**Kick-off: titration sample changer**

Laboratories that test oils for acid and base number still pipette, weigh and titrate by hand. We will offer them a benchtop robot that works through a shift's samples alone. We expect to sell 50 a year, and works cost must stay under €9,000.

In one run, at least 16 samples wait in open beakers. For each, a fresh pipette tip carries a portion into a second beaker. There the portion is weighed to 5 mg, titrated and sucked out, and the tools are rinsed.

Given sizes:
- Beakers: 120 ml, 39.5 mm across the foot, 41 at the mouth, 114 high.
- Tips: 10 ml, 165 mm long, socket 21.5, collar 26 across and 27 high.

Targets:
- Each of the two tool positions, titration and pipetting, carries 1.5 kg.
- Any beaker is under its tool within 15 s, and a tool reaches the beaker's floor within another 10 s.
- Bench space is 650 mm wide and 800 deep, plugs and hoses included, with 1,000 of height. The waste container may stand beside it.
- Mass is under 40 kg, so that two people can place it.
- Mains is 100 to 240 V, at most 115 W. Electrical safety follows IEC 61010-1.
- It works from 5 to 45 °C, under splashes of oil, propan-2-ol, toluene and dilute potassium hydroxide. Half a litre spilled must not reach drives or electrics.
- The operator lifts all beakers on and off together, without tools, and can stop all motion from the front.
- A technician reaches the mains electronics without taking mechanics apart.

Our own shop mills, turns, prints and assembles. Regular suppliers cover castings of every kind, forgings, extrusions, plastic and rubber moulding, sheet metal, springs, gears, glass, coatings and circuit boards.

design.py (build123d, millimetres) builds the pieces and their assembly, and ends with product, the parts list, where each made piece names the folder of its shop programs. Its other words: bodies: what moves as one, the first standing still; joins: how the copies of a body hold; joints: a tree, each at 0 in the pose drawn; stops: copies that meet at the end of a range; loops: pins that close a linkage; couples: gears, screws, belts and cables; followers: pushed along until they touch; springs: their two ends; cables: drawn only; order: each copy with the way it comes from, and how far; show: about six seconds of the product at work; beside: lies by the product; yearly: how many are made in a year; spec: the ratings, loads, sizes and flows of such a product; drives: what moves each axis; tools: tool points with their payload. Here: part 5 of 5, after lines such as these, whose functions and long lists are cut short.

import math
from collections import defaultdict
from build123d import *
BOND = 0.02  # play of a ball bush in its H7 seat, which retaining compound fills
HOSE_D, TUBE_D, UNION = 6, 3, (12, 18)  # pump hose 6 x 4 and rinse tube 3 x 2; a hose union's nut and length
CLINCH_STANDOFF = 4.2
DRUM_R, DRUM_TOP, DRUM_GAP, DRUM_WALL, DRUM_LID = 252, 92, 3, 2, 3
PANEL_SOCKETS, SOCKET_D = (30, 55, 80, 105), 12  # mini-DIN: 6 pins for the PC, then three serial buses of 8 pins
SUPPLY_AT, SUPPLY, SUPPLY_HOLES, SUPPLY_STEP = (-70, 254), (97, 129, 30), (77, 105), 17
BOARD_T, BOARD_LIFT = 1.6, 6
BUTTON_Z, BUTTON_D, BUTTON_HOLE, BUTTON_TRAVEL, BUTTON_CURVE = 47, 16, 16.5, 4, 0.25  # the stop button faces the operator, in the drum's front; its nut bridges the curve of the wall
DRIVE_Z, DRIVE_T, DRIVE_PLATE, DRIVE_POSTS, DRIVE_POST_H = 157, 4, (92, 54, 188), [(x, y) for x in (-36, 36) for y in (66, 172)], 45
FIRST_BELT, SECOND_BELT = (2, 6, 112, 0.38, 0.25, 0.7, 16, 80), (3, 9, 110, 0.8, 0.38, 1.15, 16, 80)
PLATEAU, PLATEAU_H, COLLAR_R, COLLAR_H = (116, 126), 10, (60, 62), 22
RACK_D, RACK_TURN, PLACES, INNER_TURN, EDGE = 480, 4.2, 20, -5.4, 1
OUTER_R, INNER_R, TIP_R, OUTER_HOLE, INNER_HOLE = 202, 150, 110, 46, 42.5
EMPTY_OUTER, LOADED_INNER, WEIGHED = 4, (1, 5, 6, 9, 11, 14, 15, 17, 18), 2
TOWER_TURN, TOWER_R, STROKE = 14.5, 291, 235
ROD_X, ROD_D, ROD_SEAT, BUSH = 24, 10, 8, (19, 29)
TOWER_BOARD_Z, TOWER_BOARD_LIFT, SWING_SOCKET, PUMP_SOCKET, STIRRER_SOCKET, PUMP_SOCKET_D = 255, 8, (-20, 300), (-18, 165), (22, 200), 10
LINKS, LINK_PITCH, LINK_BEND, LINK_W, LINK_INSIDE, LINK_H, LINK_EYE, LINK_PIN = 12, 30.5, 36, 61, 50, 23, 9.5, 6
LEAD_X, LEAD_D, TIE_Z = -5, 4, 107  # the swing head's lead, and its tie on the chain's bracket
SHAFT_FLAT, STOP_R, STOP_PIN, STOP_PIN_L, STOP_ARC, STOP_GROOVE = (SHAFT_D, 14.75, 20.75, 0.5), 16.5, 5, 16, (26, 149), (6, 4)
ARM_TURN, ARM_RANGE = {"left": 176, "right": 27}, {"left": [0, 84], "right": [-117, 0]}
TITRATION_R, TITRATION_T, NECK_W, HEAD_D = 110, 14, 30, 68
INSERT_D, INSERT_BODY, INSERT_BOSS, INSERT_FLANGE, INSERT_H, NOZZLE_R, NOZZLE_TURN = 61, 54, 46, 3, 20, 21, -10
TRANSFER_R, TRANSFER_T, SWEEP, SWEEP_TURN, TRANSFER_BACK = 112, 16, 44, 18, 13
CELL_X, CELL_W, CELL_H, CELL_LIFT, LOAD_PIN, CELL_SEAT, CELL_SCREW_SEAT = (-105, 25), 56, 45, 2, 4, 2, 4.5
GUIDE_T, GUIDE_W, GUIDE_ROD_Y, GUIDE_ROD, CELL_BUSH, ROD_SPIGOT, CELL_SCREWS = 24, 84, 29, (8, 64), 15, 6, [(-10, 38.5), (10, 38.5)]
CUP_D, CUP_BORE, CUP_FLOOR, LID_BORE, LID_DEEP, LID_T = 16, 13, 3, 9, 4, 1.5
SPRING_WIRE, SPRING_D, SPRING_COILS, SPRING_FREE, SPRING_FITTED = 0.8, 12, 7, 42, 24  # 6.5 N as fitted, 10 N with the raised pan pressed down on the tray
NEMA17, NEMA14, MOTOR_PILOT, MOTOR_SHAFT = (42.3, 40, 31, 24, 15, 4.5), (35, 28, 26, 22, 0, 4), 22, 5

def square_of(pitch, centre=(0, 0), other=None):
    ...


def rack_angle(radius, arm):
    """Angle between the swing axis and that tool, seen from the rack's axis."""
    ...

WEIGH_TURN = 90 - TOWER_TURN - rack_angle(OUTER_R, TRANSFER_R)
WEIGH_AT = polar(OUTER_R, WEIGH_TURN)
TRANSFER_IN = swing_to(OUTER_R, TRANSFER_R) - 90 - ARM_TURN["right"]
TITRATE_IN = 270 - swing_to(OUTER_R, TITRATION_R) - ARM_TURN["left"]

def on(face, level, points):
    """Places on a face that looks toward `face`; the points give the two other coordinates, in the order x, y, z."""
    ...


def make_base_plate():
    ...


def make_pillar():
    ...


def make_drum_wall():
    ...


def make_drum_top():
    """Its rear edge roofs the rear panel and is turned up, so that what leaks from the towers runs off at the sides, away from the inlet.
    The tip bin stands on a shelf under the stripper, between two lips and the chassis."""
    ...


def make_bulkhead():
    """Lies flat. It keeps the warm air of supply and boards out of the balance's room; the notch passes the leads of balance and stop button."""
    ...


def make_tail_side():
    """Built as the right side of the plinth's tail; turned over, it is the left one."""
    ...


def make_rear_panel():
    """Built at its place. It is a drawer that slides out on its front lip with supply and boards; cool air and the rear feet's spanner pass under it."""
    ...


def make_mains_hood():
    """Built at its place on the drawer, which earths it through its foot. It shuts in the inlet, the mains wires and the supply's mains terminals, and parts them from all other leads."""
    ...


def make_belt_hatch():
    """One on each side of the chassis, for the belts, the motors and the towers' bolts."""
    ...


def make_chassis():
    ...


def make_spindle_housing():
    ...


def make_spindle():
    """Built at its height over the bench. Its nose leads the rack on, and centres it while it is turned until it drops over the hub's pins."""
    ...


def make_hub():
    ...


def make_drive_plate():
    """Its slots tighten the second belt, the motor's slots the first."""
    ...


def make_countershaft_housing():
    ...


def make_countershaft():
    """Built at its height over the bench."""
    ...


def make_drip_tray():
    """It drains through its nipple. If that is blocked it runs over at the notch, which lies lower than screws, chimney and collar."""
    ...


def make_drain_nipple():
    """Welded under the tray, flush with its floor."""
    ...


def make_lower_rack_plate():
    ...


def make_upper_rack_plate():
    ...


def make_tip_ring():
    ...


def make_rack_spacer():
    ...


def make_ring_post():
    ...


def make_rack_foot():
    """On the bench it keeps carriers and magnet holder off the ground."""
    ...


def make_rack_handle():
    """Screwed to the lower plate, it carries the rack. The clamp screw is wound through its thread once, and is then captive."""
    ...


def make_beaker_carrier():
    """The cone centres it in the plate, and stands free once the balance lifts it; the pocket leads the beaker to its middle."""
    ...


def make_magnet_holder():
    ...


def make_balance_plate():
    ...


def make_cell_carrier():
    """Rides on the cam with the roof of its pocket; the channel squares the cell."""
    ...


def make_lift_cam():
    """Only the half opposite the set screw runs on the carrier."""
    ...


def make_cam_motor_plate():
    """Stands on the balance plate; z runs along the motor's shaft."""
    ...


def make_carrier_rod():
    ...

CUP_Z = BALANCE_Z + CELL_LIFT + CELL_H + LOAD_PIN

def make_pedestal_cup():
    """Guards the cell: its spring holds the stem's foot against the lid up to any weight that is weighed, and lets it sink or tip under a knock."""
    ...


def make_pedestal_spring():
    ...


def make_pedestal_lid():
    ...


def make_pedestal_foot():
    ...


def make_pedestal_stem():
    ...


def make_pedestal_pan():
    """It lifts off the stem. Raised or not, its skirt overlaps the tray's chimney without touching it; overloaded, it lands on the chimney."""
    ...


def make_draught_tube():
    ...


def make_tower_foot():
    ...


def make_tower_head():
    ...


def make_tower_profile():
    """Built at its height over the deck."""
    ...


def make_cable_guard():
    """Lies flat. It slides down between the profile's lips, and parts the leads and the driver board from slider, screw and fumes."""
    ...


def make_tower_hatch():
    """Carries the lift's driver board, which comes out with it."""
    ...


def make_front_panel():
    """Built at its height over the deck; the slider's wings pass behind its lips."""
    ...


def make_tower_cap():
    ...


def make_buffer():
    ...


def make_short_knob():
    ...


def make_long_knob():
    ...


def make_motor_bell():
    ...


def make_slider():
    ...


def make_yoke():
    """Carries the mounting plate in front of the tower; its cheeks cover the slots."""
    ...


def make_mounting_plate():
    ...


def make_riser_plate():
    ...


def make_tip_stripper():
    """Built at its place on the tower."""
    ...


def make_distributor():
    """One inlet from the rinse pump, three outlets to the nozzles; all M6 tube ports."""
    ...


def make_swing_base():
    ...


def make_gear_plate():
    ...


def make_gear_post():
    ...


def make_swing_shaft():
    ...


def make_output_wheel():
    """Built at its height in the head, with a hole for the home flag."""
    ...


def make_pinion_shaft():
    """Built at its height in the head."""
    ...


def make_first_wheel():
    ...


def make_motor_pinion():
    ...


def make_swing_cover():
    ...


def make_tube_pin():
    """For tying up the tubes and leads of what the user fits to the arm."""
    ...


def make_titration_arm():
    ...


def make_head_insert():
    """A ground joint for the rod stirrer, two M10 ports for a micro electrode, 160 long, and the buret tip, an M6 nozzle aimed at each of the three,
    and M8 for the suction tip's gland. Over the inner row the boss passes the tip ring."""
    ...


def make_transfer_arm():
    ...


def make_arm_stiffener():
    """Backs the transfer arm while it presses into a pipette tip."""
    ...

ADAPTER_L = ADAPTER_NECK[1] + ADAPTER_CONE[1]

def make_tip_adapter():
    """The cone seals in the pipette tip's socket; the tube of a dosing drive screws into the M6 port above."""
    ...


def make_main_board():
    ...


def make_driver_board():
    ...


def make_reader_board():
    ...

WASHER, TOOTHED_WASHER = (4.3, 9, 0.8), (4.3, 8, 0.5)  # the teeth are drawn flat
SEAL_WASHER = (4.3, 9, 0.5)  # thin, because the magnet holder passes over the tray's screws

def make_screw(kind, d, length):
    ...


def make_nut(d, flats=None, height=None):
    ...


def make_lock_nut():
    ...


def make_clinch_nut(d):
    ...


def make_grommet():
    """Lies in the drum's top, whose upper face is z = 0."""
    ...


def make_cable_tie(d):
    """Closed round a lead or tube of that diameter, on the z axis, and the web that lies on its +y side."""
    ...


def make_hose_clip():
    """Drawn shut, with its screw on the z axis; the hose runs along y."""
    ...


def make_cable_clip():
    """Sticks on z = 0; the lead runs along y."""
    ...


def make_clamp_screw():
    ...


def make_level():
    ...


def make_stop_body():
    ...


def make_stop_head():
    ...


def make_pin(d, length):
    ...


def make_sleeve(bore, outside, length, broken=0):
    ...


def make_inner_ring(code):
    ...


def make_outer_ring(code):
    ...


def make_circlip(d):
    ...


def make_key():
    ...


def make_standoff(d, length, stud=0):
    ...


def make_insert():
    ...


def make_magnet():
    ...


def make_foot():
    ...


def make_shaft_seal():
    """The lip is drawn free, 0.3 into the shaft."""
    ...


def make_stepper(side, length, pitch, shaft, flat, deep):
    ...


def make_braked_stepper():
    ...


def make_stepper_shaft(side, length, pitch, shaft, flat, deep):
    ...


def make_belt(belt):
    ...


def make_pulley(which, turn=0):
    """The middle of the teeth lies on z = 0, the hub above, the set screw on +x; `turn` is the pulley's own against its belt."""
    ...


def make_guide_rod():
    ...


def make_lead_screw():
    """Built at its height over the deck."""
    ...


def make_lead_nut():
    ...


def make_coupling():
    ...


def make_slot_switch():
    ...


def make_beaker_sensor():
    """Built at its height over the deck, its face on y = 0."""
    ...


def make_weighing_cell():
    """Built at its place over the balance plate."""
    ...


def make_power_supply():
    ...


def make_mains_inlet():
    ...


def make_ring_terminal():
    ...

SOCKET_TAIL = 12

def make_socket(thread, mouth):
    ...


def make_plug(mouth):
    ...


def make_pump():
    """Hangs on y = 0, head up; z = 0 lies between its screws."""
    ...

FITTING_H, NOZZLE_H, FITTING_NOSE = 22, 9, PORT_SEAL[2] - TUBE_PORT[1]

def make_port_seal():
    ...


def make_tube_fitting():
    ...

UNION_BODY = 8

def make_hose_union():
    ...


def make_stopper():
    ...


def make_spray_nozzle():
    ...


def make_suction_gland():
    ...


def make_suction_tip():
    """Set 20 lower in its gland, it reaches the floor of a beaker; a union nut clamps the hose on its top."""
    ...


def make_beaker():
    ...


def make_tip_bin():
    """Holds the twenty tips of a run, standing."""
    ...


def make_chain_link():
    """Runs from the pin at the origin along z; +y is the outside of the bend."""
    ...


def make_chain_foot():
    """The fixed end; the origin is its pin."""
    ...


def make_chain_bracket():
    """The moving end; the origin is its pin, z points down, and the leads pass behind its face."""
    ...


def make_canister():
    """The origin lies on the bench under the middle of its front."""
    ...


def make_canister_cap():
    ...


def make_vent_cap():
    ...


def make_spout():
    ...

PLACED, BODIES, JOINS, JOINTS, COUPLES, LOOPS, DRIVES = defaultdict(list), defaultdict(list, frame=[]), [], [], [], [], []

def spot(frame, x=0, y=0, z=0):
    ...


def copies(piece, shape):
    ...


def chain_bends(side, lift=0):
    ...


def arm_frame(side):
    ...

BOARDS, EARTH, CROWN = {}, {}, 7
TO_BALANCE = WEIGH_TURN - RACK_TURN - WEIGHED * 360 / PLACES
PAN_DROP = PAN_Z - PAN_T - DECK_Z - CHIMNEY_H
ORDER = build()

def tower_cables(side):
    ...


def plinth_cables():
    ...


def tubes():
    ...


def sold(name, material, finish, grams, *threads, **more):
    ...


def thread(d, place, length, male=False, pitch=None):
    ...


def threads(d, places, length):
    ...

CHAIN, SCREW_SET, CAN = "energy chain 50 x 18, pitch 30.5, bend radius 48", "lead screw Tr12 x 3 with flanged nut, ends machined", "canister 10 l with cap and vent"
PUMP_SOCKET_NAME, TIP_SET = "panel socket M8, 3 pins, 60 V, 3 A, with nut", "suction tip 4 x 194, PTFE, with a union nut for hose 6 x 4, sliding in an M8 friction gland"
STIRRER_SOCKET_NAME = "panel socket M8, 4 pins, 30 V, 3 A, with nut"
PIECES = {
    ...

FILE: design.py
    "Power supply": sold("enclosed mains power supply 24 V 4.5 A 108 W, five terminals", "aluminium", "aluminium", 340, *threads(3, on("-z", 0, square_of(SUPPLY_HOLES[0], other=SUPPLY_HOLES[1])), 2.5)),
    "Mains inlet": sold("IEC appliance inlet with switch and fuse, C14, 10 A, screwed", "PA6", "black plastic", 30),
    "Earth terminal": sold("ring terminal M4 for an earth wire, 1.5 mm2", "copper, tinned", "tin", 0.6),
    **{name: sold(f"mini-DIN panel socket, {pins} pins, M12x1, 30 V, 2 A", "brass, nickel plated", "nickel", 6, thread(SOCKET_D, Pos(), SOCKET_TAIL, True, 1))
       for name, pins in (("PC socket", 6), ("Bus socket", 8), ("Mini-DIN socket", 9))},
    "Mini-DIN socket nut": sold("thin panel nut M12x1, hexagon 14, 2 thick, brass", "brass", "nickel", 1, thread(SOCKET_D, Pos(0, 0, 2), 2, False, 1)),
    "Swing plug": sold("mini-DIN plug, 9 pins, 30 V, 2 A", "PVC", "grey plastic", 7),
    "Pump socket": sold(PUMP_SOCKET_NAME, "brass, nickel plated", "nickel", 6, thread(PUMP_SOCKET_D, Pos(), SOCKET_TAIL, True, 0.75), thread(8, Pos(0, 0, 3), 7, False, 1)),
    "Pump socket nut": sold(PUMP_SOCKET_NAME, "brass, nickel plated", "nickel", 1, thread(PUMP_SOCKET_D, Pos(0, 0, 2), 2, False, 0.75)),
    "Stirrer socket": sold(STIRRER_SOCKET_NAME, "brass, nickel plated", "nickel", 6, thread(PUMP_SOCKET_D, Pos(), SOCKET_TAIL, True, 0.75), thread(8, Pos(0, 0, 3), 7, False, 1)),
    "Stirrer socket nut": sold(STIRRER_SOCKET_NAME, "brass, nickel plated", "nickel", 1, thread(PUMP_SOCKET_D, Pos(0, 0, 2), 2, False, 0.75)),
    "Pump plug": sold("moulded cable plug M8, 3 pins, 60 V, 3 A", "PA66", "black plastic", 6, thread(8, Pos(0, 0, 3), 6.5, True, 1)),
    "Pump": sold("diaphragm liquid pump 24 V 0.4 A, 0.45 l/min, PVDF head with two union nuts for hose 6 x 4, PTFE diaphragm", "PVDF", "grey plastic", 190),
    "Tube fitting": sold("compression fitting M6 for tube 3 x 2, ETFE", "ETFE", "#e4e4de plastic", 1.5, thread(6, Pos(), 6, True)),
    "Hose union": sold("male connector M6 with a union nut for hose 6 x 4, PVDF", "PVDF", "#e4e4de plastic", 4, thread(6, Pos(), 6, True)),
    "Stopper": sold("screw stopper M6, ETFE", "ETFE", "#e4e4de plastic", 0.8, thread(6, Pos(), 6, True)),
    "Spray nozzle": sold("spray nozzle M6 with a clamping cone for tube 3 x 2, ETFE", "ETFE", "#e4e4de plastic", 1.5, thread(6, Pos(), 14, True)),
    "Suction tip": sold(TIP_SET, "PTFE", "#f0f0ec plastic", 4.5),
    "Suction gland": sold(TIP_SET, "ETFE", "#e4e4de plastic", 2.5, thread(8, Pos(), 16, True)),
    "Beaker": sold("sample beaker 120 ml", "PP", "#e3e5e4 plastic", 14, prop=True),
    "Tip bin": sold("open square container 2.3 l, 120 x 120 x 180, PP", "PP", "#e3e5e4 plastic", 120),
    "Canister": sold(CAN, "HDPE", "#eef0f2 plastic", 450),
    "Canister cap": sold(CAN, "PP", "#c0281e plastic", 20),
    "Vent cap": sold(CAN, "PP", "#c0281e plastic", 3),
    "Vent spout": sold(CAN, "PP", "#eef0f2 plastic", 3),
}


def lift_moves(side, *heights):
    drawn = chain_bends(side)
    return [{"move": {f"{side} lift": h, **{f"{side} link {k + (k < CROWN)}": round(bend - drawn[k], 3) for k, bend in enumerate(chain_bends(side, h)) if k not in (0, CROWN, LINKS)}},
             "seconds": 0.16, "steady": True} for h in heights]


DOWN = [-26 * k for k in range(1, 6)]
TO_TITRATION = TO_BALANCE + 90 + TOWER_TURN + rack_angle(OUTER_R, TITRATION_R) - WEIGH_TURN

if __name__ == "__main__":
    assembly = Compound(children=[
        *copies("Base plate", make_base_plate()),  # Base plate
        *copies("Clinch nut M6", make_clinch_nut(6)),  # Clinch nut M6
        *copies("Levelling foot", make_foot()),  # Levelling foot
        *copies("Pillar", make_pillar()),  # Pillar
        *copies("Cap screw M6x12", make_screw("ISO4762", 6, 12)),  # Cap screw M6x12
        *copies("Power supply", make_power_supply()),  # Power supply
        *copies("Button screw M3x4", make_screw("ISO7380", 3, 4)),  # Button screw M3x4
        *copies("Button screw M3x5", make_screw("ISO7380", 3, 5)),  # Button screw M3x5
        *copies("Cap screw M4x16", make_screw("ISO4762", 4, 16)),  # Cap screw M4x16
        *copies("Toothed washer", make_sleeve(*TOOTHED_WASHER)),  # Toothed washer
        *copies("Nut M4", make_nut(4)),  # Nut M4
        *copies("Earth terminal", make_ring_terminal()),  # Earth terminal
        *copies("Lock nut M4", make_lock_nut()),  # Lock nut M4
        *copies("Board standoff", make_standoff(3, BOARD_LIFT, 6)),  # Board standoff
        *copies("Clinch standoff", make_sleeve(3, CLINCH_STANDOFF, DRUM_WALL + BOARD_LIFT)),  # Clinch standoff
        *copies("Main board", make_main_board()),  # Main board
        *copies("Driver board", make_driver_board()),  # Driver board
        *copies("Balance spacer", make_sleeve(4.3, 8, 5)),  # Balance spacer
        *copies("Balance plate", make_balance_plate()),  # Balance plate
        *copies("Carrier rod", make_carrier_rod()),  # Carrier rod
        *copies("Home switch", make_slot_switch()),  # Home switch
        *copies("Button screw M3x6", make_screw("ISO7380", 3, 6)),  # Button screw M3x6
        *copies("Cam motor plate", make_cam_motor_plate()),  # Cam motor plate
        *copies("Stepper 17", make_stepper(*NEMA17)),  # Stepper 17
        *copies("Stepper 17 shaft", make_stepper_shaft(*NEMA17)),  # Stepper 17 shaft
        *copies("Cap screw M3x8", make_screw("ISO4762", 3, 8)),  # Cap screw M3x8
        *copies("Lift cam", make_lift_cam()),  # Lift cam
        *copies("Set screw M3x6", make_screw("ISO4026", 3, 6)),  # Set screw M3x6
        *copies("Cell carrier", make_cell_carrier()),  # Cell carrier
        *copies("Ball bush 8", make_sleeve(GUIDE_ROD[0] + 0.04, CELL_BUSH - BOND, CELL_H, 0.3)),  # Ball bush 8
        *copies("Pin 2.5x12", make_pin(2.5, 12)),  # Pin 2.5x12
        *copies("Weighing cell", make_weighing_cell()),  # Weighing cell
        *copies("Cap screw M4x25", make_screw("ISO4762", 4, 25)),  # Cap screw M4x25
        *copies("Circlip 8", make_circlip(8)),  # Circlip 8
        *copies("Pedestal cup", make_pedestal_cup()),  # Pedestal cup
        *copies("Pedestal spring", make_pedestal_spring()),  # Pedestal spring
        *copies("Pedestal foot", make_pedestal_foot()),  # Pedestal foot
        *copies("Pedestal lid", make_pedestal_lid()),  # Pedestal lid
        *copies("Drum top", make_drum_top()),  # Drum top
        *copies("Drum wall", make_drum_wall()),  # Drum wall
        *copies("Tail side", make_tail_side()),  # Tail side
        *copies("Bulkhead", make_bulkhead()),  # Bulkhead
        *copies("Clinch nut M4", make_clinch_nut(4)),  # Clinch nut M4
        *copies("Draught tube", make_draught_tube()),  # Draught tube
        *copies("Harness grommet", make_grommet()),  # Harness grommet
        *copies("Chassis", make_chassis()),  # Chassis
        *copies("Stop button", make_stop_body()),  # Stop button
        *copies("Stop button head", make_stop_head()),  # Stop button head
        *copies("Stop button nut", make_nut(BUTTON_D, 19, 3)),  # Stop button nut
        *copies("Countersunk screw M4x20", make_screw("ISO10642", 4, 20)),  # Countersunk screw M4x20
        *copies("Spindle housing", make_spindle_housing()),  # Spindle housing
        *copies("Bearing 6004 outer", make_outer_ring("6004")),  # Bearing 6004 outer
        *copies("Bearing 6004 inner", make_inner_ring("6004")),  # Bearing 6004 inner
        *copies("Spindle", make_spindle()),  # Spindle
        *copies("Circlip 20", make_circlip(20)),  # Circlip 20
        *copies("Cap screw M4x12", make_screw("ISO4762", 4, 12)),  # Cap screw M4x12
        *copies("Spindle pulley", make_pulley("spindle", RACK_TURN)),  # Spindle pulley
        *copies("Set screw M5x8", make_screw("ISO4026", 5, 8)),  # Set screw M5x8
        *copies("Drive plate", make_drive_plate()),  # Drive plate
        *copies("Countershaft housing", make_countershaft_housing()),  # Countershaft housing
        *copies("Cap screw M4x8", make_screw("ISO4762", 4, 8)),  # Cap screw M4x8
        *copies("Bearing 608 outer", make_outer_ring("608")),  # Bearing 608 outer
        *copies("Bearing 608 inner", make_inner_ring("608")),  # Bearing 608 inner
        *copies("Countershaft", make_countershaft()),  # Countershaft
        *copies("Motor pulley", make_pulley("motor")),  # Motor pulley
        *copies("Set screw M3x4", make_screw("ISO4026", 3, 4)),  # Set screw M3x4
        *copies("First pulley", make_pulley("first")),  # First pulley
        *copies("Set screw M4x5", make_screw("ISO4026", 4, 5)),  # Set screw M4x5
        *copies("Second pulley", make_pulley("second")),  # Second pulley
        *copies("Drive post", make_standoff(4, DRIVE_POST_H)),  # Drive post
        *copies("First belt", make_belt(FIRST_BELT)),  # First belt
        *copies("Second belt", make_belt(SECOND_BELT)),  # Second belt
        *copies("Tower foot", make_tower_foot()),  # Tower foot
        *copies("Pin 4x14", make_pin(4, 14)),  # Pin 4x14
        *copies("Coupling", make_coupling()),  # Coupling
        *copies("Set screw M4x6", make_screw("ISO4026", 4, 6)),  # Set screw M4x6
        *copies("Stepper 17 braked", make_braked_stepper()),  # Stepper 17 braked
        *copies("Stepper 17 braked shaft", make_stepper_shaft(*NEMA17)),  # Stepper 17 braked shaft
        *copies("Motor bell", make_motor_bell()),  # Motor bell
        *copies("Cap screw M3x55", make_screw("ISO4762", 3, 55)),  # Cap screw M3x55
        *copies("Guide rod", make_guide_rod()),  # Guide rod
        *copies("Buffer", make_buffer()),  # Buffer
        *copies("Slider", make_slider()),  # Slider
        *copies("Ball bush 10", make_sleeve(ROD_D + 0.04, BUSH[0] - BOND, BUSH[1], 0.3)),  # Ball bush 10
        *copies("Pin 2.5x16", make_pin(2.5, 16)),  # Pin 2.5x16
        *copies("Lead screw", make_lead_screw()),  # Lead screw
        *copies("Lead screw nut", make_lead_nut()),  # Lead screw nut
        *copies("Cap screw M3x12", make_screw("ISO4762", 3, 12)),  # Cap screw M3x12
        *copies("Tower profile", make_tower_profile()),  # Tower profile
        *copies("Tower hatch", make_tower_hatch()),  # Tower hatch
        *copies("Tower standoff", make_standoff(3, TOWER_BOARD_LIFT)),  # Tower standoff
        *copies("Mini-DIN socket", make_socket(SOCKET_D, 9.5)),  # Mini-DIN socket
        *copies("Mini-DIN socket nut", make_nut(SOCKET_D, 14, 2)),  # Mini-DIN socket nut
        *copies("Swing plug", make_plug(9.5)),  # Swing plug
        *copies("Stirrer socket", make_socket(PUMP_SOCKET_D, 8)),  # Stirrer socket
        *copies("Stirrer socket nut", make_nut(PUMP_SOCKET_D, 12, 2)),  # Stirrer socket nut
        *copies("Pump socket", make_socket(PUMP_SOCKET_D, 8)),  # Pump socket
        *copies("Pump socket nut", make_nut(PUMP_SOCKET_D, 12, 2)),  # Pump socket nut
        *copies("Pump plug", make_plug(8)),  # Pump plug
        *copies("Pump", make_pump()),  # Pump
        *copies("Distributor", make_distributor()),  # Distributor
        *copies("Cap screw M3x25", make_screw("ISO4762", 3, 25)),  # Cap screw M3x25
        *copies("Port seal", make_port_seal()),  # Port seal
        *copies("Tube fitting", make_tube_fitting()),  # Tube fitting
        *copies("Hose union", make_hose_union()),  # Hose union
        *copies("Stopper", make_stopper()),  # Stopper
        *copies("Cable guard", make_cable_guard()),  # Cable guard
        *copies("Tower head", make_tower_head()),  # Tower head
        *copies("Front panel", make_front_panel()),  # Front panel
        *copies("Cable clip", make_cable_clip()),  # Cable clip
        *copies("Beaker sensor", make_beaker_sensor()),  # Beaker sensor
        *copies("Short knob", make_short_knob()),  # Short knob
        *copies("Long knob", make_long_knob()),  # Long knob
        *copies("Tower cap", make_tower_cap()),  # Tower cap
        *copies("Chain foot", make_chain_foot()),  # Chain foot
        *copies("Cap screw M4x40", make_screw("ISO4762", 4, 40)),  # Cap screw M4x40
        *copies("Swing base", make_swing_base()),  # Swing base
        *copies("Bearing 6801 outer", make_outer_ring("6801")),  # Bearing 6801 outer
        *copies("Bearing 6801 inner", make_inner_ring("6801")),  # Bearing 6801 inner
        *copies("Shaft seal", make_shaft_seal()),  # Shaft seal
        *copies("Pinion bush", make_sleeve(4, 8, 4, 0.2)),  # Pinion bush
        *copies("Swing shaft", make_swing_shaft()),  # Swing shaft
        *copies("Pin 5x16", make_pin(STOP_PIN, STOP_PIN_L)),  # Pin 5x16
        *copies("Output wheel", make_output_wheel()),  # Output wheel
        *copies("Circlip 12", make_circlip(12)),  # Circlip 12
        *copies("Pinion shaft", make_pinion_shaft()),  # Pinion shaft
        *copies("First wheel", make_first_wheel()),  # First wheel
        *copies("Gear post", make_gear_post()),  # Gear post
        *copies("Gear plate", make_gear_plate()),  # Gear plate
        *copies("Bearing 688 outer", make_outer_ring("688")),  # Bearing 688 outer
        *copies("Bearing 688 inner", make_inner_ring("688")),  # Bearing 688 inner
        *copies("Stepper 14", make_stepper(*NEMA14)),  # Stepper 14
        *copies("Stepper 14 shaft", make_stepper_shaft(*NEMA14)),  # Stepper 14 shaft
        *copies("Cap screw M3x10", make_screw("ISO4762", 3, 10)),  # Cap screw M3x10
        *copies("Motor pinion", make_motor_pinion()),  # Motor pinion
        *copies("Cap screw M3x45", make_screw("ISO4762", 3, 45)),  # Cap screw M3x45
        *copies("Swing cover", make_swing_cover()),  # Swing cover
        *copies("Insert M3", make_insert()),  # Insert M3
        *copies("Tube pin", make_tube_pin()),  # Tube pin
        *copies("Mounting plate", make_mounting_plate()),  # Mounting plate
        *copies("Countersunk screw M5x16", make_screw("ISO10642", 5, 16)),  # Countersunk screw M5x16
        *copies("Chain bracket", make_chain_bracket()),  # Chain bracket
        *copies("Button screw M4x28", make_screw("ISO7380", 4, 28)),  # Button screw M4x28
        *copies("Cable tie", make_cable_tie(LEAD_D)),  # Cable tie
        *copies("Tube tie", make_cable_tie(TUBE_D)),  # Tube tie
        *copies("Hose tie", make_cable_tie(HOSE_D)),  # Hose tie
        *copies("Hose clip", make_hose_clip()),  # Hose clip
        *copies("Yoke", make_yoke()),  # Yoke
        *copies("Countersunk screw M5x12", make_screw("ISO10642", 5, 12)),  # Countersunk screw M5x12
        *copies("Countersunk screw M3x12", make_screw("ISO10642", 3, 12)),  # Countersunk screw M3x12
        *copies("Titration arm", make_titration_arm()),  # Titration arm
        *copies("Head insert", make_head_insert()),  # Head insert
        *copies("Spray nozzle", make_spray_nozzle()),  # Spray nozzle
        *copies("Suction gland", make_suction_gland()),  # Suction gland
        *copies("Suction tip", make_suction_tip()),  # Suction tip
        *copies("Washer M4", make_sleeve(*WASHER)),  # Washer M4
        *copies("Cap screw M4x10", make_screw("ISO4762", 4, 10)),  # Cap screw M4x10
        *copies("Chain link", make_chain_link()),  # Chain link
        *copies("Cap screw M6x16", make_screw("ISO4762", 6, 16)),  # Cap screw M6x16
        *copies("Tip stripper", make_tip_stripper()),  # Tip stripper
        *copies("Riser plate", make_riser_plate()),  # Riser plate
        *copies("Transfer arm", make_transfer_arm()),  # Transfer arm
        *copies("Arm stiffener", make_arm_stiffener()),  # Arm stiffener
        *copies("Tip adapter", make_tip_adapter()),  # Tip adapter
        *copies("Belt hatch", make_belt_hatch()),  # Belt hatch
        *copies("Button screw M4x8", make_screw("ISO7380", 4, 8)),  # Button screw M4x8
        *copies("Cap screw M6x20", make_screw("ISO4762", 6, 20)),  # Cap screw M6x20
        *copies("Level", make_level()),  # Level
        *copies("Rear panel", make_rear_panel()),  # Rear panel
        *copies("Mains inlet", make_mains_inlet()),  # Mains inlet
        *copies("Countersunk screw M3x10", make_screw("ISO10642", 3, 10)),  # Countersunk screw M3x10
        *copies("Nut M3", make_nut(3)),  # Nut M3
        *copies("PC socket", make_socket(SOCKET_D, 9.5)),  # PC socket
        *copies("Bus socket", make_socket(SOCKET_D, 9.5)),  # Bus socket
        *copies("Mains hood", make_mains_hood()),  # Mains hood
        *copies("Reader board", make_reader_board()),  # Reader board
        *copies("Tray standoff", make_standoff(4, PLATEAU_H, 8)),  # Tray standoff
        *copies("Drip tray", make_drip_tray()),  # Drip tray
        *copies("Drain nipple", make_drain_nipple()),  # Drain nipple
        *copies("Tray washer", make_sleeve(*SEAL_WASHER)),  # Tray washer
        *copies("Pedestal stem", make_pedestal_stem()),  # Pedestal stem
        *copies("Pedestal pan", make_pedestal_pan()),  # Pedestal pan
        *copies("Hub", make_hub()),  # Hub
        *copies("Pin 6x14", make_pin(6, 14)),  # Pin 6x14
        *copies("Pin 2.5x24", make_pin(2.5, 24)),  # Pin 2.5x24
        *copies("Hub key", make_key()),  # Hub key
        *copies("Lower rack plate", make_lower_rack_plate()),  # Lower rack plate
        *copies("Magnet holder", make_magnet_holder()),  # Magnet holder

        *copies("Code magnet", make_magnet()),  # Code magnet
        *copies("Rack spacer", make_rack_spacer()),  # Rack spacer
        *copies("Rack foot", make_rack_foot()),  # Rack foot
        *copies("Countersunk screw M4x35", make_screw("ISO10642", 4, 35)),  # Countersunk screw M4x35
        *copies("Beaker carrier", make_beaker_carrier()),  # Beaker carrier
        *copies("Upper rack plate", make_upper_rack_plate()),  # Upper rack plate
        *copies("Ring post", make_ring_post()),  # Ring post
        *copies("Tip ring", make_tip_ring()),  # Tip ring
        *copies("Beaker", make_beaker()),  # Beaker
        *copies("Rack handle", make_rack_handle()),  # Rack handle
        *copies("Countersunk screw M4x16", make_screw("ISO10642", 4, 16)),  # Countersunk screw M4x16
        *copies("Clamp screw", make_clamp_screw()),  # Clamp screw
        *copies("Tip bin", make_tip_bin()),  # Tip bin
        *copies("Canister", make_canister()),  # Canister
        *copies("Canister cap", make_canister_cap()),  # Canister cap
        *copies("Vent cap", make_vent_cap()),  # Vent cap
        *copies("Vent spout", make_spout()),  # Vent spout
    ])

# Rails: mains 100 to 240 V, 2 A slow fuse -> switched inlet -> supply, all under an earthed hood on the drawer. The inlet's earth has a stud of its own in the drawer's floor; from a second one
#   wires run to the supply and to the base plate's stud, and from there to drum and chassis. The towers stand bare on the chassis and carry only 24 V.
#   24 V 4.5 A from the supply -> main board -> weighing cell, and a switch -> motors, pumps, stirrers and the dosing drives' buses. Each branch has a resettable fuse, 0.75 A or 1.1 A.
#   That switch is held on through the stop button's closed contact and the controller's output in series: the button, a broken lead or the watchdog opens it, and it stays open until a new start.
#   5 V 1 A from the main board's converter -> controller, beaker sensors, reader. Each driver board makes its own 5 V for its logic and its home switch.
# Each of the six steppers (1.2 A a phase, 0.8 A in the swing heads) has a driver board beside it, with its home switch plugged in, on an 8-core lead from the main board;
#   those of the swing heads pass a socket on the tower and run through the chain. The lead carries a serial line, which sets current and stall threshold, and a fault line,
#   by which a blocked axis stops all moves; a driver that doesn't answer on its serial line, as with a plug out, stops them too. The cam's motor has no current while the cell weighs.
#   A lift's driver board also feeds the brake on its motor, which a spring closes when the current goes.
# Pumps (0.4 A), stirrer sockets (0.25 A, speed by pulse width), stop button, beaker sensors, reader and cell have leads of their own.
#   A beaker sensor gives the distance of what it sees: 36 for an outer beaker, 88 to 94 for an inner one, which it reads between two outer places.
# Plugs of different voltage or job don't fit each other: 6 pins for the PC, 8 for the buses, 9 for the swing heads; on the main board, stop loop, reader and PC have a header series of their own.
# The controller limits each lift's way down by the rack and the tool that are fitted, and turns the rack only with lifts up and pedestal down.
#   Samples stand in the inner row and are titrated in the outer one; over the inner row the titration arm stops above the tip ring and its tips.
product = {
    "name": "Titration sample changer, a lab robot with two lifts, two swing arms and a balance",
    "yearly": 50,
    "pieces": PIECES,
    "bodies": dict(BODIES),
    "joins": JOINS,
    "joints": JOINTS,
    "loops": LOOPS,
    "couples": COUPLES,
    "followers": [{"joint": "weighing lift", "between": ["Cell carrier-1", "Lift cam-1"], "toward": -1},
                  {"joint": "weighed beaker", "between": [f"Beaker carrier-{WEIGHED + 1}", "Pedestal pan-1"], "toward": -1}],
    "springs": [{"copy": "Pedestal spring-1", "from": ["weighing lift", [*WEIGH_AT, CUP_Z + CUP_FLOOR]], "to": ["pedestal", [*WEIGH_AT, CUP_Z + CUP_FLOOR + SPRING_FITTED]]}],
    "stops": [{"joint": "pedestal", "at": 0, "between": ["Pedestal foot-1", "Pedestal lid-1"]}, {"joint": "pedestal", "at": -PAN_DROP, "between": ["Pedestal pan-1", "Drip tray-1"]}],
    "drives": DRIVES,
    "tools": [{"on": "Head insert-1", "at": spot(arm_frame("left"), TITRATION_R, 0, -INSERT_H), "payload_kg": 1.5},
              {"on": "Tip adapter-1", "at": spot(arm_frame("right"), TRANSFER_R, 0, -TRANSFER_T - ADAPTER_L), "payload_kg": 1.5}],
    "cables": plinth_cables() + tower_cables("left") + tower_cables("right") + tubes(),
    "order": ORDER,
    "beside": ["Canister-1"],
    "show": [
        {"move": {"turntable": TO_BALANCE, "right swing": TRANSFER_IN}, "seconds": 0.8},
        {"move": {"weighing cam": 180}, "seconds": 0.4},
        *lift_moves("right", *DOWN, *DOWN[-2::-1], 0),
        {"move": {"weighing cam": 0}, "seconds": 0.4},
        {"move": {"turntable": TO_TITRATION, "right swing": 0, "left swing": TITRATE_IN}, "seconds": 1.4},
        *lift_moves("left", *DOWN, *DOWN[-2::-1], 0),
        {"move": {"left swing": ARM_RANGE["left"][1], "turntable": 360}, "seconds": 1.4},
        {"move": {"left swing": 0}, "seconds": 0.6},
    ],
    "spec": {"grams": 32000,
             "volts": 230, "watts": 115, "celsius": [5, 45],
             "flows": [{"of": "water", "bar": 1, "bore": 1.5, "in": spot(PLACED["Hose union"][0], z=UNION_BODY + UNION[1] - 2), "out": spot(PLACED["Tube fitting"][k], z=FITTING_H - 2)} for k in range(3)]
             + [{"of": "air", "bar": 0.2, "bore": 1.5, "in": spot(PLACED["Tube fitting"][3], z=FITTING_H - 2), "out": spot(PLACED["Tip adapter"][0], z=2 - ADAPTER_L)}]},
}
